Dear design office,

We build production lines for timber-frame house factories. Boards are still laid and nailed by hand, and the factories can't find the people. We need a floor-standing six-axis robot arm with a head that picks a board from a stack, lays it on a frame and nails it: 800 arms a year, with heads called off to order.

The arm must carry 150 kg, head included, at a reach of 3.20 m from its base axis to the wrist. It must slew through at least 300° at 90°/s. Boards weigh up to 40 kg and must land within 5 mm. Studs are 60 mm wide; two of them, 1,250 mm apart, are nailed at once. Other tools must fit the flange, so make it ISO 9409-1-160.

The arm stands on our track carriage, which is rated for 1,390 kg of arm, head and hoses. Its top has M24 threads at the corners of two rectangles about one centre, 650 × 490 and 520 × 620 mm, and 25 mm guide pins at (292, 275) and (−292, −275). The control cabinet is ours. We bring 400 V, 24 V and air to the back of the foot.

The halls are full of sawdust and get hosed down: motors, gears and electronics need IP67. The arm must know its position after a year unplugged. Staff must be able to free each joint's brake by hand, never by accident. If control fails at full speed, base, shoulder and elbow must be caught mechanically.

The builder is an iron foundry with a machine shop. It can't grind gear teeth, and its longest castings fit the milling table only corner to corner.

## Design

**What the brief asks of the joints**

1. **Reach sets the links.** Axis 2 stands 320 mm out from axis 1. The lower arm is 1,280 mm long, and the wrist centre lies 1,592.5 mm along and 200 mm above the elbow, which is 1,605 mm direct. With the lower arm at its 85° limit and the wrist level with the elbow, reach is 320 + 1,275 + 1,605 = 3,200 mm.

2. **The shoulder is the hard joint.** At full stretch the payload alone, hung at the flange, puts 150 × 9.81 × 3.08 = 4.5 kN m on axis 2. With the arm's own weight I estimate 13 kN m, or 16 if the head came on top of the 150 kg. A 40 N m motor through a 203.5:1 reducer gives 40 × 203.5 × 0.85 = 6.9 kN m.

**Holding up the arm**

3. **Springs, not a bigger drive or a counterweight.** Drives alone would have to be almost twice as strong. A counterweight giving 11 kN m from 1 m behind the axis weighs 1,120 kg, most of the carriage's allowance. So a swinging drum behind the shoulder pulls on an ear 240 mm from axis 2.

4. **Four nested coil springs.** Their wires are 30, 25, 20 and 16 mm and their free length is 735 mm. Together they have a rate of about 109 N/mm. At 85° they are compressed 442 mm and pull 48 kN on a lever of 228 mm, which is 11 kN m. The outer spring then bears about 650 N/mm² in shear, 45% of the bar's 1,450. I keep it that low because the springs are neither preset nor peened; their fatigue life is still to be worked out.

**A lower arm that the mill can take**

5. **Carried from one side.** An arm forked round both joints needs bearing seats in line at each end, on a casting that lies slantwise on the table. Instead, each reducer's own main bearings carry the arm. Its lands are milled and ground. A dowel and a diamond pin locate each reducer, and all four holes are reamed in one jig, which sets the 1,280 mm.

6. **Friction carries the torque.** At each end, 24 M16 screws at 120 kN, with friction of 0.12 at a radius of 140 mm, hold 48 kN m. The drive's peak is 17.5.

**A wrist with cables through it**

7. **Offset spur gears on axes 4 and 5.** A reducer with a solid centre would block the forearm. On axis 4, two spur stages (67:1) leave a 72 mm bore for cables and the air hose. Axis 5 has three stages, 87:1. The last wheels are 32 mm wide.

8. **Hobbed teeth, thinned for the quench.** With no grinding, the meshes have 0.10 to 0.16 mm of play. That makes 3 minutes of arc on axis 4 and 6 on axis 5. At the board's centre, 0.94 m from the wrist centre, this is 0.8 + 1.6 = 2.4 mm.

9. **Light metal far out.** The wrist fork, gear covers, cable cover and motor cup are aluminium A356. The other castings, the tilt housing among them, are ductile iron.

**Torque, axis by axis**

| Axis | Asked | Rated / peak |
|---|---|---|
| 1 | payload and wrist, 2,860 kg m², to 100°/s in 1 s: 5.0 kN m; the rest of the arm adds to this, out of the peak | 5.0 / 11.4 kN m |
| 2 | after the springs, about 5.2 kN m leaning 30° forward, and 7 leaning 30° back with the forearm stretched backward (estimates) | 6.9 / 17.5 kN m |
| 3 | payload 3.4, wrist and forearm about 2 kN m | 6.9 / 17.5 kN m |
| 4 | 150 kg at up to 0.7 m: 1,030 N m, plus about 60 for the wrist's own weight | 1,135 / 2,800 N m |
| 5 | the same load | 1,430 / 2,800 N m |
| 6 | board 40 × 9.81 × 0.53 = 208 N m, plus the head | 570 / 1,400 N m |

On axis 4, payload and wrist load the front taper bearing (180 mm bore) with about 11 kN.

**Laying and nailing**

10. **Cups.** There are four 230 mm cups and two of 80 mm. At a leaky 0.2 bar, over an effective 200 mm, the large ones hold 2.5 kN; a board weighs 0.4 kN.

11. **Nailers.** They stand 1,260 mm apart, so each nail lands 5 mm off its stud's centre. An air cylinder slides each one 55 mm. Drawn back, its nose is 27 mm behind the small cups' lips.

12. **Head frame.** It is welded from laser-cut aluminium plate, which needs no special tooling for heads made to order. An ABS shroud covers it.

**Hoses, cables and hands**

13. **Motor cables run mostly inside.** They rise through the hollow reducer of axis 1, loop under the shoulder into the hollow lower arm, and loop over the elbow into the forearm, each as far as its motor. Motor 6's leads wind round an acetal drum like a clock spring. Air and bus for the head also rise through axis 1, then run outside, partly in conduit, except through the rear of the forearm. They end at a swivel tool changer, so axis 6 turns free of them.

14. **Boards in a sealed recess.** One reads the six resolvers. The other has six brake buttons, each 11 mm deep in a 20 mm well that takes one fingertip.

15. **Stops.** Axis 1 has a soft steel pin that bends and is then replaced. Rubber dampers stand just past the ends of axes 2, 3 and 5.

**Making**

- Large bodies: sand castings, most of them cored, with draft and 2 to 3 mm of stock (4 on the lower arm); seats of the large bearings bored or ground.
- Gears: 16MnCr5, turned, hobbed and case-hardened; bores and journals ground, flanks not.
- Pins, trunnion and tool disc: turned.
- Lids, sheet brackets and the head's frame: laser-cut, bent where needed. The nailers' guide brackets and cage plates: milled.
- Rear cap: injection-moulded ABS. Dampers: rubber moulded on steel plates.
- Bought: motors with brakes and resolvers, cycloidal reducers, bearings, seals, tool changer, valves, cups, nailers and cylinders.

**Assembly and service**

1. Press the cable tube into the base; fit reducer 1 and its wheel, then the frame with its stop pin, then motor 1.
2. Fit reducer 2, the lower arm and motor 2.
3. Bolt on the arm housing, built aside with reducer 3, then motor 3.
4. Fit the forearm, the gears of axis 4 and their cover, then the extension and wrist.
5. Close the balancer under a press, bolt its blocks to the frame and pin its eye, with a ram holding the piston until then.
6. Fit boards and harness, close the covers, fill with oil and calibrate. Add head and hoses, then close the hatches of forearm tube and base.

Never open the balancer's end plate without a press. Even unpinned, the springs push on it with 156 mm × 109 N/mm = 17 kN. Socket screws would let anyone with a key open it, so the heads of its eight screws shear off on tightening and leave a smooth cone; for a new spring they are drilled out under the press. The piston's screw, behind the lid, holds back up to 48 kN, so its socket is filled with epoxy resin once it is tight.

**Check against the brief**

The model below still lacks two changes called for here: to stops and weight. Both must be settled before release.

- 150 kg: met on drive torque at full reach to the front, except on axis 4, using estimated masses, with the load's centre within 0.7 m of the wrist centre and 0.35 m of axis 6. Axis 4 isn't shown: an estimated 1,090 N m leaves 4% of its 1,135, so the wrist's weight must be worked out first. Stretched backward over the base, the load slightly exceeds axis 2's rated torque, so the arm may pass through that pose but not dwell there; the buyer must be asked whether that will do, or axis 2 needs a stronger drive.
- 3.20 m: met, 3,200 mm.
- Slew: range met, 340°. The drive is set for 100°/s, 2,850 rpm at the motor; to be tested.
- 40 kg boards: met by weight; with a head of about 90 kg the load is 130 kg. For the torque on axes 4 to 6, the head's centre of mass must be worked out.
- Within 5 mm: to be tested; wrist play takes 2.4.
- Two studs at once: met, 5 mm off centre, plus 5 for landing, of the 30 to the stud's edge.
- Flange and carriage holes: met, eleven M12 and a 12 mm dowel hole on 160 mm; 25 mm holes on both rectangles and for both pins.
- Power and air at the back of the foot: the sockets are there, but the 400 V must come through six inverters; the buyer must be asked whether the cabinet has them.
- 1,390 kg: **missed**. I estimate 1,590 kg, 14% over. The iron castings must lose 200 kg and whatever the new stops add, base and frame first, with their strength worked out again; until an arm weighed with head and hoses keeps to 1,390 kg, none goes on the carriage, unless that is re-rated.
- IP67: to be tested. Base, rear cap and forearm tube are open ducts; the sealed rooms lie beyond them.
- A year unplugged: met, 8,500 mAh / 0.5 mA = 17,000 h; a year has 8,760.
- Brake release: met, one guarded button per joint. A power cut takes away the cabinet's 24 V, so each arm comes with a 24 V battery of 2 Ah and its charger, to be kept beside the cabinet. To free someone pinned, staff first take the arm's weight on a forklift or a hand chain hoist, since a freed joint can sink under its load. An unloaded shoulder can rise instead, as the springs' 11 kN m beat 13 − 4.5 = 8.5 at full stretch, so it must be strapped down too. Then they switch the cabinet off, put the battery's plug into the foot's power socket in place of the cabinet's, and hold the button. A brake draws up to 1 A, so the charge lasts about two hours.
- Caught at full speed: **missed**. The pin takes an estimated 4 kJ, while payload and wrist at full stretch carry 4.4. At the shoulder the payload alone carries 1.75 kJ, which over a damper's 10 mm means 175 kN. The dampers suit slow contact only. Axis 1 needs a thicker pin, and axes 2 and 3 long-stroke buffers beyond their working ranges, all sized for the whole arm at top speed with the motor still pushing. Lugs and castings must bear the force, which may add weight, and axis 2's buffers must stop the arm before the balancer's springs close up.
- 800 a year: the processes suit it; capacity is to be confirmed with the foundry, and an aluminium foundry found for the A356 castings.

One more weak spot: the springs have only 4 mm between them, so a bowed one could touch its neighbour. Wound the same way, their coils could then catch in each other, so neighbours are wound opposite ways. Steps at both ends centre them; a cycle test must confirm it.

design.py (build123d, millimetres) builds the pieces and their assembly, and ends with product, the parts list, where each made piece names the folder of its shop programs. Its other words: bodies: what moves as one, the first standing still; joins: how the copies of a body hold; joints: a tree, each at 0 in the pose drawn; loops: pins that close a linkage; couples: gears, screws, belts and cables; springs: their two ends; order: each copy with the way it comes from, and how far; show: about six seconds of the product at work; stands: false if it is held, hung or bolted down; mounted: what a wall, door or bench holds; yearly: how many are made in a year; spec: the ratings, loads, sizes and flows of such a product; drives: what moves each axis; tools: tool points with their payload; unit: two parts of one bought reducer or screw; harnesses: wires and cables with their ends, holds and runs, cut to length; tolerances: datums, sizes and fits that matter, by piece. Part 1 of 5:

FILE: design.py
"""Six-axis industrial robot, 150 kg at 3.20 m, with a hose package and a head that lays and nails timber boards."""
import math
from collections import defaultdict
from contextlib import contextmanager
from typing import NamedTuple

from build123d import *


# ---------------------------------------------------------------- axes and pose
SHOULDER_X, SHOULDER_Z, ARM_LENGTH, ELBOW_RISE, FOREARM_LENGTH, FLANGE_X = 320, 780, 1280, 200, 1592.5, 200
POSE = (90, 28, -56.5, -84, 78, 64)
RANGES = ((-170, 170), (-65, 85), (-180, 70), (-300, 300), (-130, 130), (-360, 360))
SPEEDS = (100, 90, 90, 170, 120, 190)

X, Y, Z = Vector(1, 0, 0), Vector(0, 1, 0), Vector(0, 0, 1)
STOCK, ARM_STOCK, LEAD = 3, 4, 0.8  # stock for machining on castings, and on the long lower arm; lead-in chamfer
PRESS, LIGHT_PRESS, PLAY, SPIGOT_PLAY, PILOT_PLAY = 0.02, 0.012, 0.04, 0.15, 0.2  # on the diameter, taken on the shaft
SEAT_PRESS, SHIM, O_RING_GROOVE = 0.03, 1, (4, 2.5)  # N6 seat of an outer ring; shim that sets a preload; width and depth for a cord of 3
LAND_CORNER = 25  # of a square land
# Screws are of class 12.9, but the balancer's shear screws of 8.8; all but those of boards, battery and sockets are set in a threadlocker that also seals them
# Joint faces of oil rooms that have no O-ring, and the foot of the trunnion of axis 5, are bedded in flange sealant
# ISO metric coarse thread: pitch, clearance hole, and head and key of the ISO 4762 screw
METRIC = {3: (0.5, 3.4, 5.5, 2.5), 4: (0.7, 4.5, 7, 3), 5: (0.8, 5.5, 8.5, 4), 6: (1, 6.6, 10, 5), 8: (1.25, 9, 13, 6),
          10: (1.5, 11, 16, 8), 12: (1.75, 13.5, 18, 10), 16: (2, 17.5, 24, 14), 20: (2.5, 22, 30, 17)}
WASHERS = {6: (6.4, 12, 1.6), 8: (8.4, 16, 1.6)}  # ISO 7089: bore, outside, thickness


def axis(at, way, across=None):
    """A work plane at a point, with its normal along way."""
    return Plane(at, x_dir=across or (Y if abs(way.X) > 0.99 else X), z_dir=way)


def polar(radius, degrees, centre=(0, 0)):
    return centre[0] + radius * math.cos(math.radians(degrees)), centre[1] + radius * math.sin(math.radians(degrees))


def ring(diameter, count, first=0.0):
    return [polar(diameter / 2, first + 360 * k / count) for k in range(count)]


def grid(width, height, centre=(0, 0)):
    return [(centre[0] + u * width / 2, centre[1] + v * height / 2) for u, v in ((1, 1), (-1, 1), (-1, -1), (1, -1))]


def spot(plane, place=(0, 0), height=0.0):
    """The same work plane, moved to a place on it."""
    return Plane(plane.from_local_coords((*place, height)), x_dir=plane.x_dir, z_dir=plane.z_dir)


def turn(plane, degrees):
    """The same work plane, turned about its normal."""
    return Plane(plane.location * Rot(0, 0, degrees))


def within(plane, frame):
    """The same work plane, in the coordinates of a piece that stands at frame."""
    return Plane(frame.location.inverse() * plane.location)


def onto(plane, frame):
    """A piece's work plane, when the piece stands at frame."""
    return Plane(frame.location * plane.location)


def side(y):
    """The side elevation at y: its coordinates are x and z, its normal is the robot's right."""
    return axis((0, y, 0), -Y)


class Bore(NamedTuple):
    """A drilled hole that starts at the plane's origin; kind is drill, tap, ream, or pin if it is reamed to its bottom."""
    plane: Plane
    d: float
    depth: float
    kind: str = "drill"
    fine_pitch: float = 0

    @property
    def pitch(self):
        return self.fine_pitch or METRIC[self.d][0]

    @property
    def drill_d(self):
        if self.kind == "tap":
            return round(self.d - self.pitch + 0.01, 1)
        return self.d if self.kind == "drill" else round(self.d) - (0.2 if self.d <= 13 else 0.5)

    @property
    def drill_depth(self):
        return self.depth + (2 * self.pitch if self.kind == "tap" else 1 if self.kind == "ream" else 0)


class Seat(NamedTuple):
    """A machined round seat, depth below its plane, cleared up to over above it; with no depth, a facing. A fine one is bored or ground to size."""
    plane: Plane
    d: float
    depth: float = 0
    over: float = STOCK + 1
    boss: float = 0
    lead: float = 0
    square: bool = False
    fine: bool = False


class Bolts(NamedTuple):
    """A set of screws whose heads bear on the plane, and that clamp grip of metal."""
    plane: Plane
    spots: list
    d: int
    length: int
    grip: float

    def clear(self, above=0.0):
        return [Bore(spot(self.plane, s, above), METRIC[self.d][1], self.grip + above + 1) for s in self.spots]

    def clear_from_behind(self):
        return [Bore(axis(spot(self.plane, s, -self.grip).origin, -self.plane.z_dir), METRIC[self.d][1], self.grip + 1) for s in self.spots]

    def tapped(self, more=0.0):
        return [Bore(spot(self.plane, s, -self.grip), self.d, self.length - self.grip + 2 * METRIC[self.d][0] + more, "tap") for s in self.spots]

    def sunk(self, depth, d=None):
        return [Seat(spot(self.plane, s), d or METRIC[self.d][2] + 2, 0, depth) for s in self.spots]

    def within(self, frame):
        """The same screws in the coordinates of a piece that stands at frame."""
        return self._replace(plane=within(self.plane, frame))

    def at(self, frame):
        return self._replace(plane=onto(self.plane, frame))


class Motor(NamedTuple):
    """An AC servo motor; its flange face is z = 0 and its shaft points to +z."""
    side: float
    length: float
    pilot: float
    circle: float
    screw: int
    flange: float
    shaft: float
    shaft_length: float
    sockets: list  # mouth and thread of the power socket and of the resolver's, or of the gland of its own leads

    @property
    def bolts(self):
        return Bolts(axis((0, 0, -self.flange), -Z), ring(self.circle, 4, 45), self.screw, {12: 35, 10: 30, 8: 25}[self.screw], self.flange)


class Gear(NamedTuple):
    module: float
    teeth: int
    thinning: float = 0.05  # a mesh's play is that of its two gears together

    @property
    def r(self):
        return self.module * self.teeth / 2

    @property
    def tip(self):
        return self.r + self.module


# ---------------------------------------------------------------- drives
MAIN_MOTOR = Motor(180, 320, 130, 200, 12, 18, 35, 62, [(axis((100, -20, -280), X), 40), (axis((100, 30, -280), X), 12)])
WRIST_MOTOR = Motor(140, 225, 95, 165, 10, 14, 24, 44, [(axis((-25, 0, -249), X), 23), (axis((-10, 34, -249), X), 12)])
FLANGE_MOTOR = Motor(110, 180, 80, 130, 8, 12, 19, 40, [(axis((62, 0, -96), Z), 20)])  # its angled gland points forward, so that the leads go ahead of it into the trunnion
PINION_1, WHEEL_1 = Gear(2.5, 40, 0.06), Gear(2.5, 120, 0.06)
MOTOR_PINION, FAST_WHEEL_4, FAST_WHEEL_5 = Gear(1.25, 18), Gear(1.25, 150), Gear(1.25, 120)
MIDDLE_PINION, MIDDLE_WHEEL = Gear(2.5, 20), Gear(2.5, 74)
# The last meshes are 32 wide: at the peak of 2800 N m their roots bear 650 (axis 4) and 590 N/mm2 (axis 5), of the 860 that the steel endures
SLOW_PINION_4, WHEEL_4, SLOW_PINION_5, WHEEL_5 = Gear(2.5, 17, 0.06), Gear(2.5, 137, 0.06), Gear(4, 17, 0.08), Gear(4, 60, 0.08)
# The quench's scatter in size and roundness takes 0.07 of a mesh's play at the worst; on reversing, axis 4 has 3 minutes of arc of play and axis 5 has 6
RATIO_1, RATIO_ARM, RATIO_6 = 57, 203.5, 101
LAY_BEARING, FRONT_BEARING, REAR_BEARING = (25, 52, 15), (180, 250, 45), (120, 165, 29)  # ISO 15 and ISO 355: bore, outside, width
TILT_BEARING, TRUNNION_BEARING, EYE_BEARING = (110, 150, 20), (50, 90, 28), (35, 72, 28)
PINION_BEARING, PINION_BEARING_Z = (16, 24, 13), 92  # in the gear cover, from the motor's flange; it takes 0.7 of the tooth force, which leaves 13 N m on the motor at rated torque
PINION_NECK = (19, 50, 66, 2)  # run-out for the hob: diameter, from, to, corner radius
TUBE_SEAL, FRONT_SEAL, SHAFT_SEAL, REAR_SEAL, TILT_SEAL = (130, 160, 12), (220, 260, 15), (120, 150, 12), (85, 110, 12), (110, 130, 12)  # DIN 3760
GREASE_SEAL = (180, 210, 15)  # DIN 3760, behind the front bearing of axis 4
PINION_WIDTH, HUB_LENGTH, WHEEL_SEAT, WHEEL_SEAT_5 = 34, 24, 30, 38
KEYS = {WHEEL_SEAT: (8, 7, 20, 4), WHEEL_SEAT_5: (10, 8, 22, 5)}  # DIN 6885: width, height, length, depth in the shaft
COVER_DOWEL = (8, 20)  # ISO 2338
# A pilot or one round dowel centres each joint, and a diamond pin sets its angle; of an error in the holes' distance it takes up 0.14 in a cover and 0.45 on a carrier
DIAMOND_LAND, DIAMOND_WIDTH, DOWEL_POSITION = 1 / 8, 0.6, 0.1  # land and width across the relief, in diameters; position tolerance of a cover's holes


# ---------------------------------------------------------------- base and axis 1
BASE_FRONT, BASE_REAR, BASE_WIDTH, BASE_TOP, DECK_Z, SOLE_Z, FOOT_TOP = 377, -624, 720, 235, 165, 12, 50
TUNNEL_WIDTH, TUNNEL_TOP, HATCH_X = 350, 200, -500
FEET = grid(584, 550)
FOOT_WIDTHS, FOOT_STRAIGHT = [(-STOCK, 138), (SOLE_Z + 8, 142), (FOOT_TOP + STOCK, 134)], 60  # height and width; length of a side between its round corners
RING_POCKET, RING_POCKET_ARC = [(253, 120), (280, 120), (277.5, 192, 8), (255, 192, 8)], (12, 136)  # cored under the reducer's screws on both flanks
FLOOR_HOLES = grid(520, 620) + grid(650, 490)  # for M24
CARRIER_1_Z, FLOOR_Z, CASE_1_PILOT, CARRIER_1_PILOT = 300, 370, 490, 324
CASE_1_BOLTS = Bolts(Plane.XY.offset(BASE_TOP + 27), ring(520, 24, 7.5), 12, 50, 27)
FRAME_SPOT_FACE = (25, 3)  # milled under each head, through its hole: diameter, and depth in the cast floor
FRAME_BOLTS = Bolts(Plane.XY.offset(FLOOR_Z - FRAME_SPOT_FACE[1]), [polar(185, group + step) for group in (58, 189, 303) for step in (-12, -4, 4, 12)], 16, 100, FLOOR_Z - FRAME_SPOT_FACE[1] - CARRIER_1_Z)  # open from above
FRAME_PIN = polar(185, 150)
WHEEL_1_AT = Plane.XY.offset(312)
WHEEL_1_BOLTS = Bolts(WHEEL_1_AT.offset(14), ring(156, 6), 6, 25, 14)
MOTOR_1_ANGLE = 102
MOTOR_1_AT = axis((*polar(PINION_1.r + WHEEL_1.r, MOTOR_1_ANGLE), 380), -Z, Y)
PANEL_AT = axis((BASE_REAR, 0, 108), -X)
PANEL_BOLTS = Bolts(PANEL_AT.offset(3), grid(284, 140), 6, 12, 3)
PANEL_SOCKETS = {"signal": ((45, -24), 25), "customer": ((55, 24), 25), "air": ((102, 0), 20)}
POWER_SPOT, POWER_WINDOW = (-55, 0), (112, 35)  # heavy-duty housing of size 24 B
POWER_BOLTS = Bolts(Plane.XY.offset(4), grid(130, 32), 4, 8, 4)
POWER_AT = spot(PANEL_AT, POWER_SPOT, PANEL_BOLTS.grip)
EARTH_AT = axis((-480, -160, 120), Y)  # on the tunnel's wall, under the hatch
HATCH_AT = axis((HATCH_X, 0, TUNNEL_TOP), Z)
HATCH_BOLTS = Bolts(HATCH_AT.offset(3), grid(170, 250), 6, 12, 3)
STOP_RADIUS, STOP_SEAT_Z, STOP_PIN_D, STOP_PIN_OUT, STOP_SOCKET, STOP_GROOVE = 350, 285, 60, 80, 130, (-89.5, -80.5)
STOP_SHANK_D, STOP_MOUTH, STOP_LUG = 46, (72, 25), (110, 60, 232)  # mouth: diameter and depth; lug: length, width and top
STOP_BOLT = Bolts(axis((*polar(51, 40, (STOP_RADIUS, 0)), STOP_SEAT_Z - sum(STOP_GROOVE) / 2), Vector(*polar(1, 40)), Z), [(0, 0)], 8, 25, 0)  # its tip keeps the pin from dropping
BASE_PLUG, FILLER_1 = axis((305, 0, 190), X), axis((*polar(115, 186), FLOOR_Z), Z)

# ---------------------------------------------------------------- frame and axis 2
CASE_PILOT, CARRIER_PILOT, CARRIER_D, CARRIER_OUT, MOTOR_BACK = 330, 240, 316, 70, 220  # of reducers 2 and 3, from the face that the case sits on
REDUCER_2_AT, REDUCER_3_AT = axis((SHOULDER_X, -100, SHOULDER_Z), -Y), side(-120)
MOTOR_2_AT, MOTOR_3_AT = axis(REDUCER_2_AT.offset(-MOTOR_BACK).origin, -Y, -X), axis(REDUCER_3_AT.offset(-MOTOR_BACK).origin, -Y, X)
CASE_BOLTS = Bolts(Plane.XY.offset(30), ring(356, 18, 10), 12, 50, 30)
CARRIER_SPOTS = [polar(140, group + step) for group in (70, 190, 310) for step in (-29, -17.4, -5.8, 5.8, 17.4, 29, 54.2, 65.8)]
CARRIER_BOLTS = Bolts(Plane.XY.offset(CARRIER_OUT + 30), CARRIER_SPOTS, 16, 55, 30)
CARRIER_DOWEL, CARRIER_DOWELS = (12, 30), [polar(140, a) for a in (111.6, 268.4)]  # ISO 2338, between the screws
BOSS_R = 228
# the frame's bowl: height, radius about axis 1, and centre and radius of its nose
BOWL = [(340, 270, 150, 128), (385, 305, 245, 135), (450, 322, 290, 128), (545, 335, 345, 118), (670, 345, 412, 100)]
BOWL_RIM = [(-400, 388), (90, 388, 500), (320, 445, 150), (410, 560, 150), (462, 600, 40), (540, 600)]
# the horn under the right trunnion: centre, slope, length and thickness
HORN = [((-125, -150, 338), 0, 150, 60), ((-195, -270, 343), 15, 176, 74), ((-275, -385, 412), 50, 150, 74), ((-325, -440, 510), 78, 126, 62), ((-342, -450, 590), 90, 106, 54), ((-352, -450, 690), 90, 76, 50)]
RECESS_AT = axis((-268, 165, 655), Y, -X)  # board recess
RECESS, RECESS_RIM, RECESS_DEPTH = (232, 238), (262, 268), 126
GASKET, GASKET_SQUEEZED = 2, 1.6
BOARD_COVER_AT = RECESS_AT.offset(GASKET_SQUEEZED)
GROMMET_AT, GROMMET_D = axis((RECESS_AT.origin.X + RECESS[0] / 2, 76, 615), X), 64
RECESS_BOLTS = Bolts(BOARD_COVER_AT.offset(3), grid(247, 140) + grid(130, 253), 6, 12, 3 + GASKET_SQUEEZED)
MEASURE_BOARD, BRAKE_BOARD, BOARD_T, BOARD_HOLE = (150, 100), (160, 62), 1.6, 4.3
SHORT_SPACER, LONG_SPACER, SPACER_BOSS = 10, 100, 10  # the long spacers' bosses are faced with the rim, which sets the buttons' gap
BRAKE_SPOT = (20, 76)
MEASURE_AT, BRAKE_AT = spot(RECESS_AT, (28, -58), SHORT_SPACER - RECESS_DEPTH), spot(RECESS_AT, BRAKE_SPOT, SPACER_BOSS + LONG_SPACER - RECESS_DEPTH)
BRAKE_PLUGS = [(-42, -22), (55, -22)]
BRAKE_PEGS = [(x - u, y - 4.32) for (x, y), pegs in zip(BRAKE_PLUGS, ([3], [2.16, 30.86])) for u in pegs]  # Micro-Fit 3.0 right-angle headers
BUTTON_ROW = 12
BUTTONS = [(24 * k - 60, BUTTON_ROW) for k in range(6)]
# Each brake release button lies 11 deep in a well of its own, which takes one fingertip
GUARD_AT, GUARD, GUARD_T, GUARD_WELL = spot(BOARD_COVER_AT, BRAKE_SPOT, 3), (184, 30), 16, 20
GUARD_BOLTS = Bolts(GUARD_AT.offset(GUARD_T), [(-84, BUTTON_ROW), (84, BUTTON_ROW)], 4, 20, GUARD_T)
BATTERY_AT = turn(spot(RECESS_AT, (-88, 42), -RECESS_DEPTH), 90)
BATTERY_BOLTS = Bolts(Plane.XY.offset(3), [(-52, 0), (52, 0)], 4, 10, 3)
FRAME_PLUGS = [axis((SHOULDER_X, 120, SHOULDER_Z + dz), Y) for dz in (165, -165)]
FLOOR_BOSS = axis((-38, -248, FLOOR_Z), Z)
DRESS_Y = -480  # the horn's outer face
DRESS_BOLTS = Bolts(side(DRESS_Y - 4), [(-378, 590), (-332, 590)], 10, 20, 4)

# ---------------------------------------------------------------- balancer
BALANCER_Y, TRUNNION_X, TRUNNION_Z, EAR_RADIUS, EAR_GAP, EAR_WIDTH = -230, -465, 690, 240, 50, 120
DRUM_R, DRUM_WALL, DRUM_REAR, DRUM_FRONT, DRUM_NOSE, TRUNNION_HALF = 185, 8, -185, 420, 450, 197
SPRING_SEAT, ROD_D, ROD_LENGTH, EYE_NECK = 408, 55, 585, 110
# wire, outside, active coils: together 18 kN with the arm upright and 48 kN at full stroke
# So four share the load: their corrected shear is 45% of the bar's 1450 N/mm2 at the end of axis 2, and under 35% up to 60 degrees
COILS = OUTER_SPRING, MIDDLE_SPRING, INNER_SPRING, CORE_SPRING = (30, 346, 6), (25, 278, 7.75), (20, 220, 10), (16, 172, 13)
SPRINGS, SPRING_FREE = ("Outer spring", "Middle spring", "Inner spring", "Core spring"), 735  # wound right, left, right and left, so that their coils cannot catch
SPRING_STEP, SPRING_PLAY = 7, 3  # each spring has a step of its own at both ends, which centres it
SLEEVE_END, ROD_BUSH, ROD_WIPER, WIPER_Z = -145, (60, 40), (ROD_D, 65, 7), -25  # from the drum's nose; the rod's end stays 8 ahead of the wiper
END_PLATE_AT, END_PLATE_T = axis((0, 0, DRUM_REAR), -Z), 10  # the piston rests on it when the eye is unpinned
END_BOLTS = Bolts(END_PLATE_AT.offset(END_PLATE_T), ring(394, 8, 22.5), 10, 25, END_PLATE_T)
LID_BOLTS = Bolts(END_BOLTS.plane.offset(6), ring(160, 4, 45), 6, 16, 6)
SLEEVE_BOLTS = Bolts(Plane.XY.offset(DRUM_NOSE + 18), ring(136, 6), 10, 35, 18)
BLOCK_FOOT, BLOCK_WIDTH = 65, 40
BLOCK_BOLTS = Bolts(axis((BLOCK_FOOT - 45, 0, BLOCK_WIDTH / 2), -X), [(-80, 0), (80, 0)], 16, 70, 45)
BLOCKS_AT = [axis((TRUNNION_X, BALANCER_Y + way * TRUNNION_HALF, TRUNNION_Z), Y * way) for way in (1, -1)]
EYE_PIN_AT = axis((-EAR_RADIUS, BALANCER_Y - EAR_WIDTH / 2, 0), -Y)
EYE_PIN_BOLT = Bolts(EYE_PIN_AT.offset(6), [(29, 0)], 6, 16, 6)
EYE_NIPPLE, BLOCK_NIPPLE = axis((*polar(50, 230), 20), Vector(*polar(1, 230)), Z), axis((-58, 0, TRUNNION_BEARING[2] / 2), -X)  # over the bearings' grease grooves

# ---------------------------------------------------------------- lower arm
HUB_R, ELBOW_R, HUB_POCKET_R, ELBOW_POCKET_R, ARM_WALL, ARM_PARTING, ARM_OUTSIDE = 200, 174, 174, 165, 9, -225, -350  # the elbow's pocket has room for a leaning cutter
# side elevation: x, z, and how far the bevel runs in from the edge
ARM_FRONT = [(243, 45, 25), (284, 190, 65), (296, 340, 85), (272, 580, 80), (236, 830, 68), (201, 1070, 40)]
ARM_REAR = [(-147, 1065, 40), (-106, 800, 42), (-72, 550, 34), (-57, 400, 30), (-66, 285, 24), (-108, 185, 8)]
# across the arm: y, draft, and the share of the bevel
ARM_LEVELS = [(-352, 4, 1), (-296, 2.2, 0.1), (-278, 1.5, 0), (ARM_PARTING, 0, 0), (-176, 1.4, 0), (-158, 2, 0.1), (-118, 3.5, 0.65)]
# front elevation: y, z and corner radius
ARM_PROFILE = [(-175, -230), (-175, 215, 80), (-120, 320, 200), (-120, 720, 900), (-195, 1060, 200), (-195, 1480), (-236, 1480), (-248, 1300, 300), (ARM_OUTSIDE, 1060, 200), (ARM_OUTSIDE, 400, 600), (-312, 190, 200), (-312, -230)]
ARM_ROOM = [(-206, 100), (-206, 190, 10), (-181, 226, 20), (-129, 323, 190), (-129, 719, 890), (-204, 1060, 20), (-207, 1095, 8), (-226, 1112, 8), (-226, 1165, 25), (-295, 1165, 25), (-341, 1058, 190), (-341, 401, 590), (-303, 191, 190), (-303, 100)]
ARM_RELIEF = [(180, 100), (180, 160), (275, 206, 120), (400, 206, 250), (610, 100)]  # room for the gear case to swing: radius about axis 3 and -y
SHOULDER_FACE, ELBOW_FACE = side(REDUCER_2_AT.origin.Y), spot(REDUCER_3_AT, (0, ARM_LENGTH))
HUB_GROOVE = (106, 120, 4)  # cast inside each ring of screws: radii and depth
HUB_RING_R = 155  # foot of the raised ring on which their heads bear
EAR_RIM = 6  # round the sunk panel on which the eye pin's head lies
LUG_X, LUG_Z, LUG_Y = (60, 120), 272, -63  # the lug that meets the dampers of axis 2
DAMPER, DAMPER_PLATE = (50, 24), (44, 3)  # rubber bonded to a steel plate; the screw's head stays 16 under the face, for a stroke of 10

# ---------------------------------------------------------------- arm housing and axis 4
FOREARM_AXIS = axis((0, 0, ELBOW_RISE), X)
HOUSING_R, HOUSING_WALL, HOUSING_NOSE, FRONT_BEARING_X, RAIL_TOP = 140, 9, 325, 260, 341
# The front bearing's grease lies between two seals; new grease goes in behind the rollers, and drives the old out at a vent before them
GREASE_SEAL_X, FRONT_SEAL_DEPTH = FRONT_BEARING_X - 8 - GREASE_SEAL[2], FRONT_SEAL[2] + 1
NOSE_NIPPLE, NOSE_VENT = (axis(spot(FOREARM_AXIS, polar(148, a), x).origin, Vector(0, *polar(1, a))) for x, a in ((FRONT_BEARING_X - 4, 60), (FRONT_BEARING_X + FRONT_BEARING[2] + 1.5, -60)))
CASE_4 = axis((-215, 0, ELBOW_RISE), -X)  # gear case: z = 0 is the motor's flange, and z points back
CASE_4_R, FLOOR_4, SPLIT_4, ROOF_4, COVER_4_TOP = 202, 28, 55, 88, 110
LAY_4_ANGLE, MOTOR_4_ANGLE = 12, -70
LAY_4 = polar(WHEEL_4.r + SLOW_PINION_4.r, LAY_4_ANGLE)
PINION_4 = polar(FAST_WHEEL_4.r + MOTOR_PINION.r, MOTOR_4_ANGLE, LAY_4)
CASE_4_LOBES = [(0, 0, CASE_4_R), (*PINION_4, 104), (*LAY_4, 126)]
MOTOR_4_AT = axis(spot(CASE_4, PINION_4).origin, -X, Z)
COVER_4_SPOTS, COVER_4_SCALLOPS = ([polar(lobe[2] - inset, a, lobe) for lobe, angles in zip(CASE_4_LOBES, (range(84, 300, 24), [-55], [5, 62])) for a in angles] for inset in (12, 7))
COVER_4_BOLTS = Bolts(CASE_4.offset(SPLIT_4 + 20), COVER_4_SPOTS, 8, 35, 20)
COVER_4_DOWELS = [polar(CASE_4_R - 12, 192), polar(CASE_4_LOBES[2][2] - 12, 33, LAY_4)]
WHEEL_4_BOLTS = Bolts(CASE_4.offset(63), ring(102, 16), 8, 45, 29)
CAP_AT, CAP_R, CAP_HEIGHT, CAP_WALL, MOUTH_ANGLE = CASE_4.offset(COVER_4_TOP), 120, 88, 3, 70
CAP_FILLET = 1.5 * CAP_WALL  # round the flutes; it leaves a radius of half the wall inside
CAP_BOLTS = Bolts(CAP_AT.offset(CAP_WALL), ring(258, 3, -5), 6, 12, CAP_WALL)
COVER_4_PLUGS = [axis((*s, COVER_4_TOP), Z) for s in ((170, -95), polar(137, 100))]
ELBOW_PLUGS = [axis(spot(REDUCER_3_AT, polar(198, a), -28).origin, spot(side(0), polar(1, a)).origin, Y) for a in (260, 340)]
TUBE_R, TUBE_FLANGE_R, TUBE_START, TUBE_END, EXTENSION_END, TUBE_FLANGE = 104, 125, 240, 715, 1000, 23
SHAFT_END = CASE_4.origin.X - 34
SHAFT_BOLTS = Bolts(axis((TUBE_START - 18, 0, 0), -X), ring(156, 10), 10, 35, 18)  # the forearm shaft is in two lengths for the lathe
TUBE_BOLTS, EXTENSION_BOLTS = (Bolts(axis((x - TUBE_FLANGE, 0, 0), -X), ring(231, 24, 7.5), 10, 40, TUBE_FLANGE) for x in (TUBE_END, EXTENSION_END))
TUBE_LID_AT = axis((442, -112, 0), -Y)
TUBE_LID_BOLTS = Bolts(TUBE_LID_AT.offset(3), grid(132, 44), 6, 12, 3)

# ---------------------------------------------------------------- wrist, from the wrist centre
WRIST_START, FORK_HALF, FORK_ROOT, CHEEK_Y, CHEEK_FLOOR = EXTENSION_END - FOREARM_LENGTH, 102, -220, 170, 134
TEARDROP = [(0, 0, 155), (-450, 0, 78)]
# body: x, half width, half height, corner radius
WRIST_BODY = [(-575, 112, 112, 110), (-535, 140, 116, 108), (-480, 160, 117, 95), (-400, 165, 119, 80), (-300, 165, 121, 62), (-200, 164, 122, 50), (-110, 160, 120, 45)]
CASE_5 = side(-78)  # gear room: z = 0 is the motor's flange, and z points to the cover
FLOOR_5, SPLIT_5, ROOF_5, COVER_5_TOP = 56, 92, 116, 138
LAY_5 = (-WHEEL_5.r - SLOW_PINION_5.r, 0)
MIDDLE_5 = (LAY_5[0] - MIDDLE_WHEEL.r - MIDDLE_PINION.r, 0)
PINION_5 = (MIDDLE_5[0] - FAST_WHEEL_5.r - MOTOR_PINION.r, 0)
MOTOR_5_AT = axis(spot(CASE_5, PINION_5).origin, -Y, -X)
BULKHEAD_AT, BULKHEAD_T, BULKHEAD_HOLE = axis((WRIST_START + 50, 20, 0), X), 10, 50  # it shuts the wrist off from the open forearm
CHEEKS = [axis((0, way * FORK_HALF, 0), Y * way) for way in (-1, 1)]
TILT_HALF, TILT_R, TILT_REAR, TILT_FRONT, TILT_ROOM_R = 100, 97, -70, 125, 78
WHEEL_5_AT, TRUNNION_AT = (axis((0, way * (TILT_HALF - 4), 0), Y * way) for way in (-1, 1))
WHEEL_5_BOLTS = Bolts(WHEEL_5_AT.offset(43), ring(86, 12, 15), 10, 60, 43)
TRUNNION_BOLTS = Bolts(TRUNNION_AT.offset(43), ring(86, 4, 45), 10, 60, 43)
# The leads of motor 6 rise through the trunnion, leave a drum on it by a window, and are tied there; outside it they wind and unwind like a clock spring
CABLE_DRUM_AT, CABLE_DRUM_R, CABLE_DRUM_HEIGHT, CABLE_DRUM_WALL = turn(TRUNNION_BOLTS.plane, -45), 57, 57, 4
SPIRAL_HEIGHT, CABLE_DRUM_WINDOW, CABLE_DRUM_TIE = 24, (24, 29), 72  # the window's width and depth; the tie's angle from it
CABLE_DRUM_BOLTS = Bolts(TRUNNION_BOLTS.plane.offset(CABLE_DRUM_WALL), ring(86, 2), 6, 16, CABLE_DRUM_WALL)
MOTOR_6_AT, REDUCER_6_AT, DISC_AT = axis((50, 0, 0), X), axis((TILT_FRONT, 0, 0), X), axis((FLANGE_X - 28, 0, 0), X)
TILT_PLUGS = [axis((0, way * (TILT_R + 1), 85), Y * way) for way in (1, -1)]  # in the tilt housing's coordinates
CUP_AT = axis((TILT_REAR, 0, 0), -X)
CUP_PILOT, CUP_SPIGOT = 165, 9  # the cup has a spigot with an O-ring
CUP_BOLTS = Bolts(CUP_AT.offset(8), ring(180, 4, 45), 6, 20, 8)
CASE_6_PILOT, CASE_6_BOLTS = 160, Bolts(REDUCER_6_AT.offset(20), ring(178, 12, 15), 8, 35, 20)
DISC_BOLTS = Bolts(DISC_AT.offset(9), ring(76, 8), 10, 25, 9)
SPACER_AT, SPACER_LENGTH, MASTER_LENGTH, CHANGER_LENGTH = axis((FLANGE_X, 0, 0), X), 75, 143, 206  # a swivel tool changer leaves axis 6 free of the hoses
TOOL_BOLTS = Bolts(SPACER_AT.offset(60), ring(160, 6, 30), 12, 80, 60)  # ISO 9409-1-160
CHANGER_AT = SPACER_AT.offset(SPACER_LENGTH)
MASTER_BOLTS = Bolts(CHANGER_AT.offset(40), ring(160, 6), 10, 60, 40)
SWIVEL_PORT = axis((305, 160, 0), Vector(*polar(1, 120)), Z)
SWIVEL_STOP_AT = turn(CASE_6_BOLTS.plane, 30)
SWIVEL_STOP_BOLTS, SWIVEL_SPOTS = Bolts(CASE_6_BOLTS.plane.offset(4), CASE_6_BOLTS.spots[:2], 8, 40, 24), [(265, 0), (293, 0)]
# the tool disc's rim meets a damper in the fork's root, one degree past each end of axis 5
DISC_R, TILT_STOP = 100, RANGES[4][1] + 1
FORK_DAMPERS = [Plane(Rot(0, way * TILT_STOP, 0) * axis((168, 0, -way * (DISC_R + DAMPER[1])), Z * way).location) for way in (1, -1)]

# ---------------------------------------------------------------- head, from the wrist centre
# shroud: height, back, front, half width
SHROUD, SHROUD_CORNER, SHROUD_WALL = [(-325, 458, 770, 362), (318, 428, 978, 478), (452, 421, 985, 485)], 36, 4.3
SPINE_X, SPINE_T, SPINE_WIDTH, PLATE_T, DECK_HEIGHT = CHANGER_AT.origin.X + CHANGER_LENGTH, 15, 280, 12, 454
SOLE_HEIGHT = SHROUD[0][0] + SHROUD_WALL
SPINE_BOLTS = Bolts(axis((SPINE_X - 25, 0, 0), -X), ring(160, 6, 30), 10, 40, 25)  # driven from the changer's side
SHROUD_BOLTS = Bolts(axis((0, 0, SHROUD[0][0]), -Z), grid(120, 380, (580, 90)), 8, 16, SHROUD_WALL)
RIB_X, RIB_DEPTH, RIM_LEAN = 800, 70, (SHROUD[2][3] - SHROUD[1][3]) / (SHROUD[2][0] - SHROUD[1][0])  # the rib under the deck


def rim_half(z):
    """Half the shroud's width inside, near its rim."""
    return SHROUD[1][3] + RIM_LEAN * (z - SHROUD[1][0]) - SHROUD_WALL


RIM_BOLTS = [Bolts(axis((RIB_X + PLATE_T / 2, way * rim_half(420), 420), Vector(0, way, -RIM_LEAN).normalized()).offset(SHROUD_WALL), [(0, 0)], 6, 16, SHROUD_WALL) for way in (-1, 1)]
VALVES_AT, VALVE_FLANGE = axis((580, -145, SOLE_HEIGHT), -Z), (170, 200)
VALVE_BOLTS = Bolts(VALVES_AT.offset(6), [(-72, 0), (72, 0)], 8, 20, 6)
HANDLES_AT, HANDLE_BOLTS = [axis((965, way * 285, DECK_HEIGHT + PLATE_T), Z, Y) for way in (-1, 1)], Bolts(axis((0, 0, -PLATE_T), -Z), [(-38, 0), (38, 0)], 6, 20, PLATE_T)
VALVE_WINDOW, HOSE_HOLE, GUSSET_Y, SLOT_X = 100, (815, -10), 116, 865
LARGE_CUPS, SMALL_CUPS = grid(300, 820, (775, 0)), [(940, -170), (940, 170)]
NAILERS_AT = [axis((910, way * 502, 0), Z, X * way) for way in (-1, 1)]  # y points away from the shroud
GUIDE_RODS, TIE_RODS, NAILER_Y, GUIDE_D = [(-44, 36), (44, 36)], grid(116, 96, (0, 128)), 128, 16
BRACKET_HEIGHTS, BRACKET_T, CAGE_HEIGHTS, CAGE_T, NAILER_STROKE = (30, 210, 410), 22, (180, 380), 20, (-45, 10)
BRACKET_BOLTS = Bolts(axis((0, 56, BRACKET_T / 2), Y), [(-59, 0), (59, 0)], 8, 65, 56)
NAILER_BOLTS = Bolts(axis((0, NAILER_Y, 0), -Z), [(0, -61), (0, 61)], 6, 30, CAGE_T)
SET_SCREWS = [spot(BRACKET_BOLTS.plane, (x, 0)) for x, _ in GUIDE_RODS]  # they hold the guide rods, h6 in H7

# ---------------------------------------------------------------- holders of the harness and the hose package
CONDUIT_BORE, CONDUIT_D, CLAMP_RISE, CLAMP_WIDTH = 56, 74, 70, 36
CLAMP_BOLTS = Bolts(Plane.XY.offset(CLAMP_RISE + 18), [(0, -56), (0, 56)], 8, 100, CLAMP_RISE + 18)  # the conduit runs along x
ARM_CLAMPS = [axis((x, ARM_OUTSIDE - 6, z), -Y, Z) for x, z in ((40, 480), (26, 985))]
HOUSING_CLAMP = axis((296, -130, 314), Z, Y)
CLAMP_PLATE_AT = HOUSING_CLAMP.offset(-12)
CLAMP_PLATE_BOLTS = Bolts(HOUSING_CLAMP, [(0, 83), (0, 123)], 8, 25, 12)
FOREARM_CLAMP, WRIST_CLAMP = axis((900, 124, 0), Vector(*polar(1, 104)), Vector(*polar(1, 14))), axis((FOREARM_LENGTH - 170, CHEEK_Y + GASKET_SQUEEZED + 36, 0), Y)
SADDLE_RISE = 22  # the bundle runs along x, over the tongue
SADDLE_BOLT = Bolts(Plane.XY.offset(3), [(-45, 0)], 8, 12, 3)
SADDLES = {"base": [axis((-345, y, TUNNEL_TOP - 12), -Z, -X) for y in (-25, 60)],
           "frame": [axis((10, 30, 690), -Y, -Z), axis((-225, 70, RECESS_AT.origin.Z + RECESS_RIM[1] / 2), Z, -X)],
           "lower arm": [axis((0, -200, 60), -Y, Z), axis((0, -220, ARM_LENGTH - 50), -Y, -Z)],
           "arm housing": [axis((193, -175, HOUSING_CLAMP.origin.Z), Z, -Y), axis((90, 105, RAIL_TOP), Z, Y), turn(spot(CAP_AT, polar(185, MOUTH_ANGLE)), MOUTH_ANGLE)],
           "forearm": [turn(axis((FOREARM_LENGTH - 110, CHEEK_FLOOR, -90), Y), 10)],
           "head": [axis((558, way * GUSSET_Y, -7), Y * way, Vector(1, 0, 2).normalized()) for way in (-1, 1)]}
STAND_AT, STAND_TIE = turn(axis((35, -235, FLOOR_Z), Z), -58), 250
STAND_BOLTS = Bolts(STAND_AT.offset(6), [(-13, 0), (7, 0)], 8, 16, 6)
RING_AT = axis((33, ARM_OUTSIDE - 6, 700), -Y, Z)
RING_BOLT = Bolts(RING_AT.offset(18), [(0, 0)], 8, 30, 18)
HOSE_PLATE_AT = axis((60, 0, -196), -Z)
HOSE_PLATE_BOLTS = Bolts(HOSE_PLATE_AT.offset(4), [(-30, 0), (30, 0)], 8, 16, 4)

# ---------------------------------------------------------------- zero marks
# With an axis at zero, three reamed holes across its joint lie in one plane, and take the three pins of the setting gauge
ZERO_MARKS = {"Base": [axis((*polar(288, 135), 220), Vector(*polar(1, 135)), Z)],
              "Frame": [*(axis((*polar(276, 135), z), Vector(*polar(1, 135)), Z) for z in (310, 332)), axis((SHOULDER_X + BOSS_R, -76, SHOULDER_Z), X)],
              "Lower arm": [*(axis((226, y, 0), X) for y in (-190, -250)), *(axis((ELBOW_R + 1.5, y, ARM_LENGTH), X) for y in (-204, -240))],
              "Arm housing": [axis((194, -102, 0), X), *(axis((x, 148, ELBOW_RISE), Y) for x in (255, 295))], "Forearm tube": [axis((110, 0, 333), X)],
              "Wrist fork": [axis((0, way * 130, TEARDROP[0][2]), Z) for way in (-1, 1)], "Tilt housing": [axis((0, 89, 0), Y), axis((0, TILT_R, 108), Y)], "Tool disc": [axis((0, DISC_R, 14), Y)]}


# ================================================================ sketches and features
def outline(corners):
    """A closed wire through corners (u, v), or (u, v, radius) where it is rounded."""
    marks = []
    for before, corner, after in zip(corners[-1:] + corners[:-1], corners, corners[1:] + corners[:1]):
        p = Vector(corner[:2])
        if len(corner) < 3:
            marks.append([p])
            continue
        a, b = (Vector(before[:2]) - p).normalized(), (Vector(after[:2]) - p).normalized()
        half = math.acos(a.dot(b)) / 2
        reach = corner[2] / math.tan(half)
        marks.append([p + a * reach, p + (a + b).normalized() * corner[2] * (1 / math.sin(half) - 1), p + b * reach])
    edges = []
    for here, there in zip(marks, marks[1:] + marks[:1]):
        edges += [Edge.make_three_point_arc(*here)] if len(here) == 3 else []
        edges.append(Edge.make_line(here[-1], there[0]))
    return Wire(edges)


def rounded(width, height, radius, centre=(0, 0)):
    return outline([(*corner, radius) for corner in grid(width, height, centre)])


def hull(circles, inset=0.0):
    """A taut outline round circles (u, v, radius), given anticlockwise."""
    pairs = list(zip(circles, circles[1:] + circles[:1]))
    leaves = [math.degrees(math.atan2(b[1] - a[1], b[0] - a[0]) - math.acos((a[2] - b[2]) / math.dist(a[:2], b[:2]))) for a, b in pairs]
    edges = []
    for (a, b), meets, leave in zip(pairs, leaves[-1:] + leaves[:-1], leaves):
        edges.append(Edge.make_three_point_arc(*(polar(a[2] - inset, meets + (leave - meets) % 360 * k / 2, a) for k in range(3))))
        edges.append(Edge.make_line(polar(a[2] - inset, leave, a), polar(b[2] - inset, leave, b)))
    return Wire(edges)


def broken(profile, size=LEAD):
    """An anticlockwise profile with its square outer corners chamfered."""
    points = []
    for before, corner, after in zip(profile[-1:] + profile[:-1], profile, profile[1:] + profile[:1]):
        a, b = Vector(corner) - Vector(before), Vector(after) - Vector(corner)
        if corner[0] > 0 and a.normalized().cross(b.normalized()).Z > 0.999:
            c = min(size, a.length / 4, b.length / 4)
            points += [tuple(Vector(corner) - a.normalized() * c)[:2], tuple(Vector(corner) + b.normalized() * c)[:2]]
        else:
            points.append(corner)
    return points


def grooved(pilot, play, z):
    """The part of a pilot's profile that holds an O-ring at z."""
    (width, depth), r = O_RING_GROOVE, (pilot - play) / 2
    return [(r, z - width / 2), (pilot / 2 - depth, z - width / 2), (pilot / 2 - depth, z + width / 2), (r, z + width / 2)]


def turned(profile, plane=Plane.XY, mode=Mode.ADD):
    """Revolves a profile of (radius, height) about the plane's normal."""
    return revolve(plane * (Plane.XZ * Face(outline(profile))), Axis(plane.origin, plane.z_dir), mode=mode)


def disc(d, start, end, plane=Plane.XY, bore=0.0, mode=Mode.ADD):
    return turned([(bore / 2, start), (d / 2, start), (d / 2, end), (bore / 2, end)], plane, mode)


def slab(wire, start, end, plane=Plane.XY, mode=Mode.ADD, edge=0.0):
    """Extrudes an outline between two heights over the plane; edge rounds both rims."""
    solid = extrude(plane.offset(start) * Face(wire), end - start, dir=plane.z_dir, mode=Mode.PRIVATE).solid()
    if edge:
        solid = solid.fillet(edge, [e for f in solid.faces().filter_by(plane) for e in f.edges()])
    return add(solid, mode=mode)


def lofted(levels, plane=Plane.XY, mode=Mode.ADD, smooth=False, edge=0.0):
    """Lofts through (height, outline) over the plane; edge rounds the last rim."""
    solid = Solid.make_loft([plane.offset(height) * wire for height, wire in levels], ruled=not smooth)
    if edge:
        last = min(solid.faces().filter_by(GeomType.PLANE), key=lambda f: abs(plane.to_local_coords(f.center()).Z - levels[-1][0]))
        solid = solid.fillet(edge, last.edges())
    return add(solid, mode=mode)


def pad(plane, width, height, depth, radius=10.0, proud=0.0):
    """A drafted cast pad whose face lies proud of the plane."""
    flare = (depth + proud) * 0.08
    lofted([(-depth, rounded(width + 2 * flare, height + 2 * flare, radius + flare)), (proud, rounded(width, height, radius))], plane)


def boss(plane, d, depth, proud=0.0):
    """A drafted round cast boss whose face lies proud of the plane."""
    turned([(0, -depth), (d / 2 + (depth + proud) * 0.08, -depth), (d / 2, proud), (0, proud)], plane)


def machine(seats):
    """Cuts facings and round seats."""
    for s in seats:
        if s.square:
            slab(rounded(s.d, s.d, LAND_CORNER), 0, s.over, s.plane, Mode.SUBTRACT)
            continue
        r = s.d / 2
        mouth = [(r, -s.lead), (r + s.lead, 0), (r + s.lead, s.over)] if s.lead else [(r, s.over)]
        turned([(s.boss / 2, -s.depth), (r, -s.depth), *mouth, (s.boss / 2, s.over)], s.plane, Mode.SUBTRACT)


def drill(holes):
    """Cuts drilled, tapped and reamed holes, with the drill's point."""
    tools = []
    for h in holes:
        r, core = h.d / 2, h.drill_d / 2
        step = [(core, -h.depth), (core, -h.drill_depth)] if h.drill_depth > h.depth else [(core, -h.depth)] * (core < r)
        tools.append(turned([(0, 0.5), (r, 0.5), (r, -h.depth), *step, (0, -h.drill_depth - core / math.tan(math.radians(59)))], h.plane, Mode.PRIVATE))
    add(tools, mode=Mode.SUBTRACT)


def spur(gear):
    """The outline of an involute spur gear of 20 degrees, with a tooth on +x."""
    pressure = math.radians(20)
    base, root = gear.r * math.cos(pressure), gear.r - 1.25 * gear.module

    def half(radius):
        roll = math.acos(min(base / radius, 1))
        return math.degrees((math.pi / 2 - gear.thinning / gear.module) / gear.teeth + math.tan(pressure) - pressure - math.tan(roll) + roll)

    shares = (0, 0.05, 0.15, 0.3, 0.5, 0.75, 1) if gear.teeth < 30 else (0, 0.5, 1)
    radii = [max(base, root) + (gear.tip - max(base, root)) * share for share in shares]
    flank = lambda points: [Edge.make_three_point_arc(*points[k:k + 3]) for k in range(0, len(points) - 1, 2)]
    edges, pitch, foot = [], 360 / gear.teeth, half(root) * max(base / root, 1)
    for k in range(gear.teeth):
        up, down = ([polar(r, k * pitch + way * half(r)) for r in radii[::-way]] for way in (-1, 1))
        start, end = polar(root, k * pitch - foot), polar(root, k * pitch + foot)
        tooth = [*flank(up), Edge.make_line(up[-1], down[0]), *flank(down)]
        edges += [Edge.make_line(start, up[0]), *tooth, Edge.make_line(down[-1], end)] if base > root else tooth
        edges.append(Edge.make_line(end, polar(root, (k + 1) * pitch - foot)))
    return Wire(edges)


def teeth(gear, start, end):
    """Cuts the tooth gaps into a blank."""
    gaps = Face(Wire.make_circle(gear.tip + 2), [spur(gear)])
    extrude(Plane.XY.offset(start) * gaps, end - start, dir=Z, mode=Mode.SUBTRACT)


def block(x, y, z, mode=Mode.ADD):
    """A block between pairs of limits."""
    add(Solid.make_box(x[1] - x[0], y[1] - y[0], z[1] - z[0], Plane((x[0], y[0], z[0]))), mode=mode)


def saddle_holes(places, frame=Plane.XY, more=3.0):
    return [hole for place in places for hole in SADDLE_BOLT.at(place).within(frame).tapped(more)]


def plug_holes(places, depth):
    return [Bore(place, 20, depth, "tap", 1.5) for place in places]


def bearing_seat(plane, bearing, depth, **more):
    return Seat(plane, bearing[1] - SEAT_PRESS, depth, fine=True, **more)


def zero_holes(name):
    return [Bore(place, 5, 6, "pin") for place in ZERO_MARKS[name]]


def dowel_holes(plane, spots, way=1):
    """Reamed in the set-up that bores the bearing seats; way is -1 in a cover."""
    return [Bore(axis(spot(plane, s).origin, plane.z_dir * way), COVER_DOWEL[0], COVER_DOWEL[1] / 2 + 0.5 * (way < 0), "ream") for s in spots]


def motor_seat(m, plane, depth=0.0):
    """A motor's land and the lead-in for its O-ring; with no depth, the pilot is bored from the gears' side."""
    face = axis(plane.origin, -plane.z_dir)
    return [Seat(face, m.side + 10, over=STOCK, square=True), Seat(face, m.pilot, depth or 1, 0.5, lead=LEAD, fine=bool(depth))]


def backing(holes):
    """Leaves a boss in a core behind each tapped hole, which keeps it blind."""
    for h in holes:
        depth = h.drill_depth + h.d / 3 + 4
        turned([(0, -depth), (h.d, -depth), (h.d + 0.1 * depth, 0), (0, 0)], h.plane, Mode.SUBTRACT)


SEATS, HOLES, PROFILES, TEETH = defaultdict(list), defaultdict(list), {}, {}  # the machined features of each piece


def cast_and_machined(name, casting):
    """A casting less its cores, with its seats and holes."""
    outside, cores = casting
    with BuildPart() as piece:
        add(outside)
        for core in cores:
            add(core, mode=Mode.SUBTRACT)
        machine(SEATS[name])
        drill(HOLES[name])
    return piece.part


# ================================================================ base
def foot_outline(foot, width):
    return rounded(width, width, (width - FOOT_STRAIGHT) / 2, foot)

def base_casting():
    with BuildPart() as outside:
        lofted([(SOLE_Z, rounded(2 * BASE_FRONT, BASE_WIDTH, 60)), (32, rounded(2 * BASE_FRONT - 2, BASE_WIDTH - 2, 59))], edge=5)
        turned([(0, 20), (335, 20), (325, 34), (296, 40, 18), (287, BASE_TOP + STOCK, 8), (0, BASE_TOP + STOCK)])
        tunnel = lambda inset: outline([(-200, TUNNEL_WIDTH / 2 - inset, 20), (BASE_REAR, TUNNEL_WIDTH / 2 - inset, 16), (BASE_REAR, inset - TUNNEL_WIDTH / 2, 16), (-200, inset - TUNNEL_WIDTH / 2, 20)])
        lofted([(SOLE_Z, tunnel(0)), (TUNNEL_TOP, tunnel(6))], edge=10)
        turned([(0, DECK_Z), (240.5, DECK_Z, 4), (243, BASE_TOP + STOCK), (0, BASE_TOP + STOCK)], mode=Mode.SUBTRACT)
        boss(Plane.XY.offset(DECK_Z), 160, 5, STOCK)
        for foot in FEET:
            lofted([(z, foot_outline(foot, width)) for z, width in FOOT_WIDTHS])
        for angle in (-118, -76, -58, -30, -16, 16, 30, 58, 76, 118):
            rib = Plane.XY.rotated((0, 0, angle))
            lofted([(28, rounded(90, 22, 8, (315, 0))), (205, rounded(28, 14, 6, (284, 0)))], rib)
        pad(axis((20 - STOP_RADIUS, 0, STOP_LUG[2]), Z), *STOP_LUG[:2], STOP_LUG[2] - TUNNEL_TOP + 7)
        boss(BASE_PLUG, 48, 25)
    with BuildPart() as room:
        turned([(0, -30), (288, -30), (279, DECK_Z - 11, 20), (85, DECK_Z - 11, 6), (82, DECK_Z - 30), (62, DECK_Z - 30), (62, DECK_Z + 40), (0, DECK_Z + 40)])
        start, finish = RING_POCKET_ARC
        for angle in (start, -finish):
            revolve(Rot(0, 0, angle) * (Plane.XZ * Face(outline(RING_POCKET))), Axis.Z, finish - start)
        slab(rounded(2 * 160, TUNNEL_TOP + 18, 12, (0, (TUNNEL_TOP - 42) / 2)), BASE_REAR + 16, -275, Plane.YZ)
        slab(rounded(300, 178, 12, (0, 59)), -290, -150, Plane.YZ)
        slab(rounded(256, 116, 15), -30, 40, PANEL_AT)
        slab(rounded(140, 220, 20), -20, 40, HATCH_AT)
    return outside.part, [room.part]


BASE_TOOLING = grid(710, 110)[::3] + grid(280, 690) + grid(0, 690)[1:3]  # holes that hold the casting on the machine
SEATS["Base"] = [*(Seat(axis((*foot, 0), -Z), 176) for foot in FEET), *(Seat(axis((*foot, FOOT_TOP), Z), 170) for foot in FEET),
                 Seat(Plane.XY.offset(BASE_TOP), 580), Seat(Plane.XY.offset(BASE_TOP), CASE_1_PILOT, 14, lead=LEAD),
                 Seat(Plane.XY.offset(DECK_Z + 1), 170), Seat(Plane.XY.offset(DECK_Z + 1), TUBE_SEAL[0], 33, lead=LEAD, fine=True)]
HOLES["Base"] = [*zero_holes("Base"), *CASE_1_BOLTS.tapped(), *PANEL_BOLTS.tapped(), *HATCH_BOLTS.tapped(), *saddle_holes(SADDLES["base"]), *plug_holes([BASE_PLUG], 18), Bore(BASE_PLUG, 12, 68),
                 Bore(axis(EARTH_AT.offset(-12).origin, -Y), 8, 16, "tap"),
                 *(Bore(axis((*s, FOOT_TOP), Z), 25, FOOT_TOP + 1) for s in FLOOR_HOLES), *(Bore(axis((x, y, 0), -Z), 25, FOOT_TOP + 1, "ream") for x, y in FEET[::2]),
                 *(Bore(axis((*s, SOLE_Z), -Z), 6.6, 26) for s in BASE_TOOLING)]


def make_base():
    return cast_and_machined("Base", base_casting())


# ================================================================ frame
def damper_seat(end):
    """Where the lower arm's lug meets a damper, two degrees past one end of axis 2."""
    way = 1 if end else -1
    on_arm = axis((LUG_X[end] + way * DAMPER[1], LUG_Y, LUG_Z), X * -way)
    return Plane(Pos(SHOULDER_X, 0, SHOULDER_Z) * Rot(0, RANGES[1][end] + 2 * way, 0) * on_arm.location)


FRAME_DAMPERS = [damper_seat(0), damper_seat(1)]
DAMPER_BOLT = Bolts(Plane.XY.offset(DAMPER_PLATE[1]), [(0, 0)], 8, 16, DAMPER_PLATE[1])


def board_spots(size):
    return grid(size[0] - 12, size[1] - 12) + grid(0, size[1] - 12)[1:3]


SPACER_SEATS, STOP_AT = [spot(BRAKE_AT, s, -LONG_SPACER) for s in board_spots(BRAKE_BOARD)], axis((STOP_RADIUS, 0, STOP_SEAT_Z), -Z)


def frame_casting():
    bowl = lambda inset: [(z, hull([(0, 0, r), (x, 10, nose)], inset)) for z, r, x, nose in BOWL]
    with BuildPart() as hollow:
        lofted(bowl(12), smooth=True)
        block((-400, 600), (-400, 400), (300, FLOOR_Z), Mode.SUBTRACT)
    with BuildPart() as pedestal:
        lofted(bowl(5), smooth=True)
        slab(rounded(500, 206, 30, (370, 10)), FLOOR_Z - 8, 668, mode=Mode.INTERSECT)
    with BuildPart() as outside:
        lofted(bowl(0), smooth=True)
        turned([(0, CARRIER_1_Z - STOCK), (274, CARRIER_1_Z - STOCK), (278, FLOOR_Z - 6), (0, FLOOR_Z - 6)])
        slab(outline(BOWL_RIM + [(540, 700), (-400, 700)]), -400, 400, Plane.XZ, Mode.SUBTRACT)
        add(hollow.part, mode=Mode.SUBTRACT)
        # pedestal and boss of axis 2
        add(pedestal.part)
        turned([(0, STOCK), (BOSS_R - 24, STOCK), (BOSS_R - 22, -2), (BOSS_R, -4, 12), (BOSS_R, 8 - MOTOR_BACK, 30), (190, 4 - MOTOR_BACK), (188, -MOTOR_BACK - STOCK), (0, -MOTOR_BACK - STOCK)], REDUCER_2_AT)
        for seat in FRAME_DAMPERS:
            hub = math.copysign(1, seat.to_local_coords(REDUCER_2_AT.origin).Y)
            gusset = outline([(-32 * hub, 0, 5), (-32 * hub, -40, 12), (190 * hub, -125 if seat.z_dir.X < 0.2 else -90, 8), (190 * hub, 0, 5)])
            slab(gusset, -21, 40, axis(seat.origin, Y, seat.y_dir), edge=4)
        # board recess, with its leg and the bridge to the boss
        slab(rounded(*RECESS_RIM, 28), -RECESS_DEPTH - 12, STOCK, RECESS_AT)
        slab(outline([(-392, 545), (-290, 395, 60), (-245, 355), (-212, 355), (-212, 545)]), -80, -32, Plane.XZ, edge=8)
        slab(outline([(-150, 670), (130, 670), (170, 880), (40, 790, 120), (-150, 780)]), -62, -30, Plane.XZ, edge=8)
        # posts of the balancer's bearing blocks, and the horn under the right one
        add(Solid.make_loft([axis(centre, Vector(0, *polar(1, 180 - slope))) * rounded(length, thickness, 22) for centre, slope, length, thickness in HORN]))
        post = outline([(TRUNNION_X + BLOCK_FOOT - 2, 570, 10), (-305, 570, 10), (-340, 795, 20), (TRUNNION_X + BLOCK_FOOT - 2, 795, 10)])
        slab(post, -36, 38, Plane.XZ, edge=4)
        slab(post, 421, -DRESS_Y, Plane.XZ, edge=4)
        pad(axis(MOTOR_1_AT.origin, Z), 176, 168, 16, 25, STOCK)
        slab(rounded(200, 200, 8), STOCK, 30, axis(MOTOR_1_AT.origin, Z), Mode.SUBTRACT)
        turned([(0, STOP_SEAT_Z - STOCK), (44, STOP_SEAT_Z - STOCK), (50, 425, 20), (0, 425)], axis((STOP_RADIUS, 0, 0), Z))
        slab(rounded(50, 24, 4, (STOP_RADIUS - 58, 0)), CARRIER_1_Z + 3, FLOOR_Z - 2)
        boss(STOP_BOLT.plane, 20, 10)
        turned([(0, -2), (30, -2), (18, 32, 5), (0, 32)], FLOOR_BOSS)
    with BuildPart() as gear_room:
        turned([(0, 260), (CARRIER_1_PILOT / 2 - STOCK, 260), (CARRIER_1_PILOT / 2 - STOCK, 346, 5), (70, 346), (70, 400), (0, 400)])
    with BuildPart() as relief:
        turned([(214, 260), (262, 260), (258, 352, 12), (216, 352, 12)])
        disc(170, -10, 130, MOTOR_1_AT, mode=Mode.SUBTRACT)
        disc(250, -STOCK, 70, axis((*polar(238, 236), CARRIER_1_Z), Z), mode=Mode.SUBTRACT)  # solid under the horn
    with BuildPart() as pinion_room:
        turned([(0, -30), (MAIN_MOTOR.pilot / 2 - STOCK, -30), (MAIN_MOTOR.pilot / 2 - STOCK, 13), (67, 13), (67, 70, 4), (0, 70)], MOTOR_1_AT)
    with BuildPart() as oil_room:
        turned([(0, 40), (CASE_PILOT / 2 - STOCK, 40), (CASE_PILOT / 2 - STOCK, -38), (BOSS_R - 11, -42, 10), (BOSS_R - 11, 22 - MOTOR_BACK, 20), (62, 22 - MOTOR_BACK), (62, -MOTOR_BACK - 40), (0, -MOTOR_BACK - 40)], REDUCER_2_AT)
        backing(MAIN_MOTOR.bolts.at(MOTOR_2_AT).tapped())
    with BuildPart() as arch:
        lofted(bowl(14), smooth=True)
        slab(outline([(100, FLOOR_Z), (520, FLOOR_Z), (520, 660), (134, 660), (134, 525), (100, 525)]), -101, 81, Plane.XZ, Mode.INTERSECT)
        slab(outline([(100, FLOOR_Z), (205, FLOOR_Z), (205, 525, 40), (100, 525)]), -135, -90, Plane.XZ)
        disc(96, -STOP_SOCKET - 12, 0, STOP_AT, mode=Mode.SUBTRACT)
        turned([(0, -205), (33, -205), (31, -STOP_SOCKET - 13, 8), (0, -STOP_SOCKET - 13)], spot(STOP_AT, (-2, 0)))
        disc(2 * BOSS_R + 2, -300, 0, REDUCER_2_AT, mode=Mode.SUBTRACT)
    with BuildPart() as recess:
        slab(rounded(*RECESS, 16), -RECESS_DEPTH, 40, RECESS_AT)
        disc(GROMMET_D, -23, 32, GROMMET_AT)
        backing(saddle_holes(SADDLES["frame"][1:]))
        for seat in SPACER_SEATS:
            turned([(0, -SPACER_BOSS - 1), (9, -SPACER_BOSS - 1), (8, STOCK), (0, STOCK)], seat, Mode.SUBTRACT)
    with BuildPart() as socket:
        disc(STOP_PIN_D - 2 * STOCK, STOCK - STOP_SOCKET, STOCK, STOP_AT)
        slab(outline(grid(36, 36)), 0, 25, STOP_AT)  # its print
    return outside.part, [gear_room.part, relief.part, pinion_room.part, oil_room.part, arch.part, recess.part, socket.part]


POST_FACES = [axis((TRUNNION_X + BLOCK_FOOT, y, 682), -X) for y in (-1, -450)]
FRAME_SPOT_FACES = FRAME_BOLTS.sunk(2 * STOCK, FRAME_SPOT_FACE[0])
SEATS["Frame"] = [Seat(axis((0, 0, CARRIER_1_Z), -Z), 560), Seat(axis((0, 0, CARRIER_1_Z), -Z), CARRIER_1_PILOT, 7, lead=LEAD, fine=True), Seat(STOP_AT, 100),
                  Seat(STOP_AT, *STOP_MOUTH, lead=LEAD), Seat(STOP_AT.offset(-STOP_MOUTH[1]), STOP_PIN_D, STOP_SOCKET - STOP_MOUTH[1], 1), Seat(axis((0, 0, 346), -Z), TUBE_SEAL[1], 16, 1, lead=LEAD),
                  Seat(REDUCER_2_AT, 416), Seat(REDUCER_2_AT, CASE_PILOT, 18, lead=LEAD, fine=True),
                  Seat(axis(MOTOR_2_AT.origin, Y), 386), Seat(axis(MOTOR_2_AT.origin, Y), MAIN_MOTOR.pilot, 23, lead=LEAD, fine=True),
                  Seat(RECESS_AT, 360), *(Seat(seat, 30) for seat in SPACER_SEATS), *(Seat(face, 244, over=STOCK + 0.5) for face in POST_FACES),
                  *motor_seat(MAIN_MOTOR, MOTOR_1_AT, 14), *FRAME_SPOT_FACES]
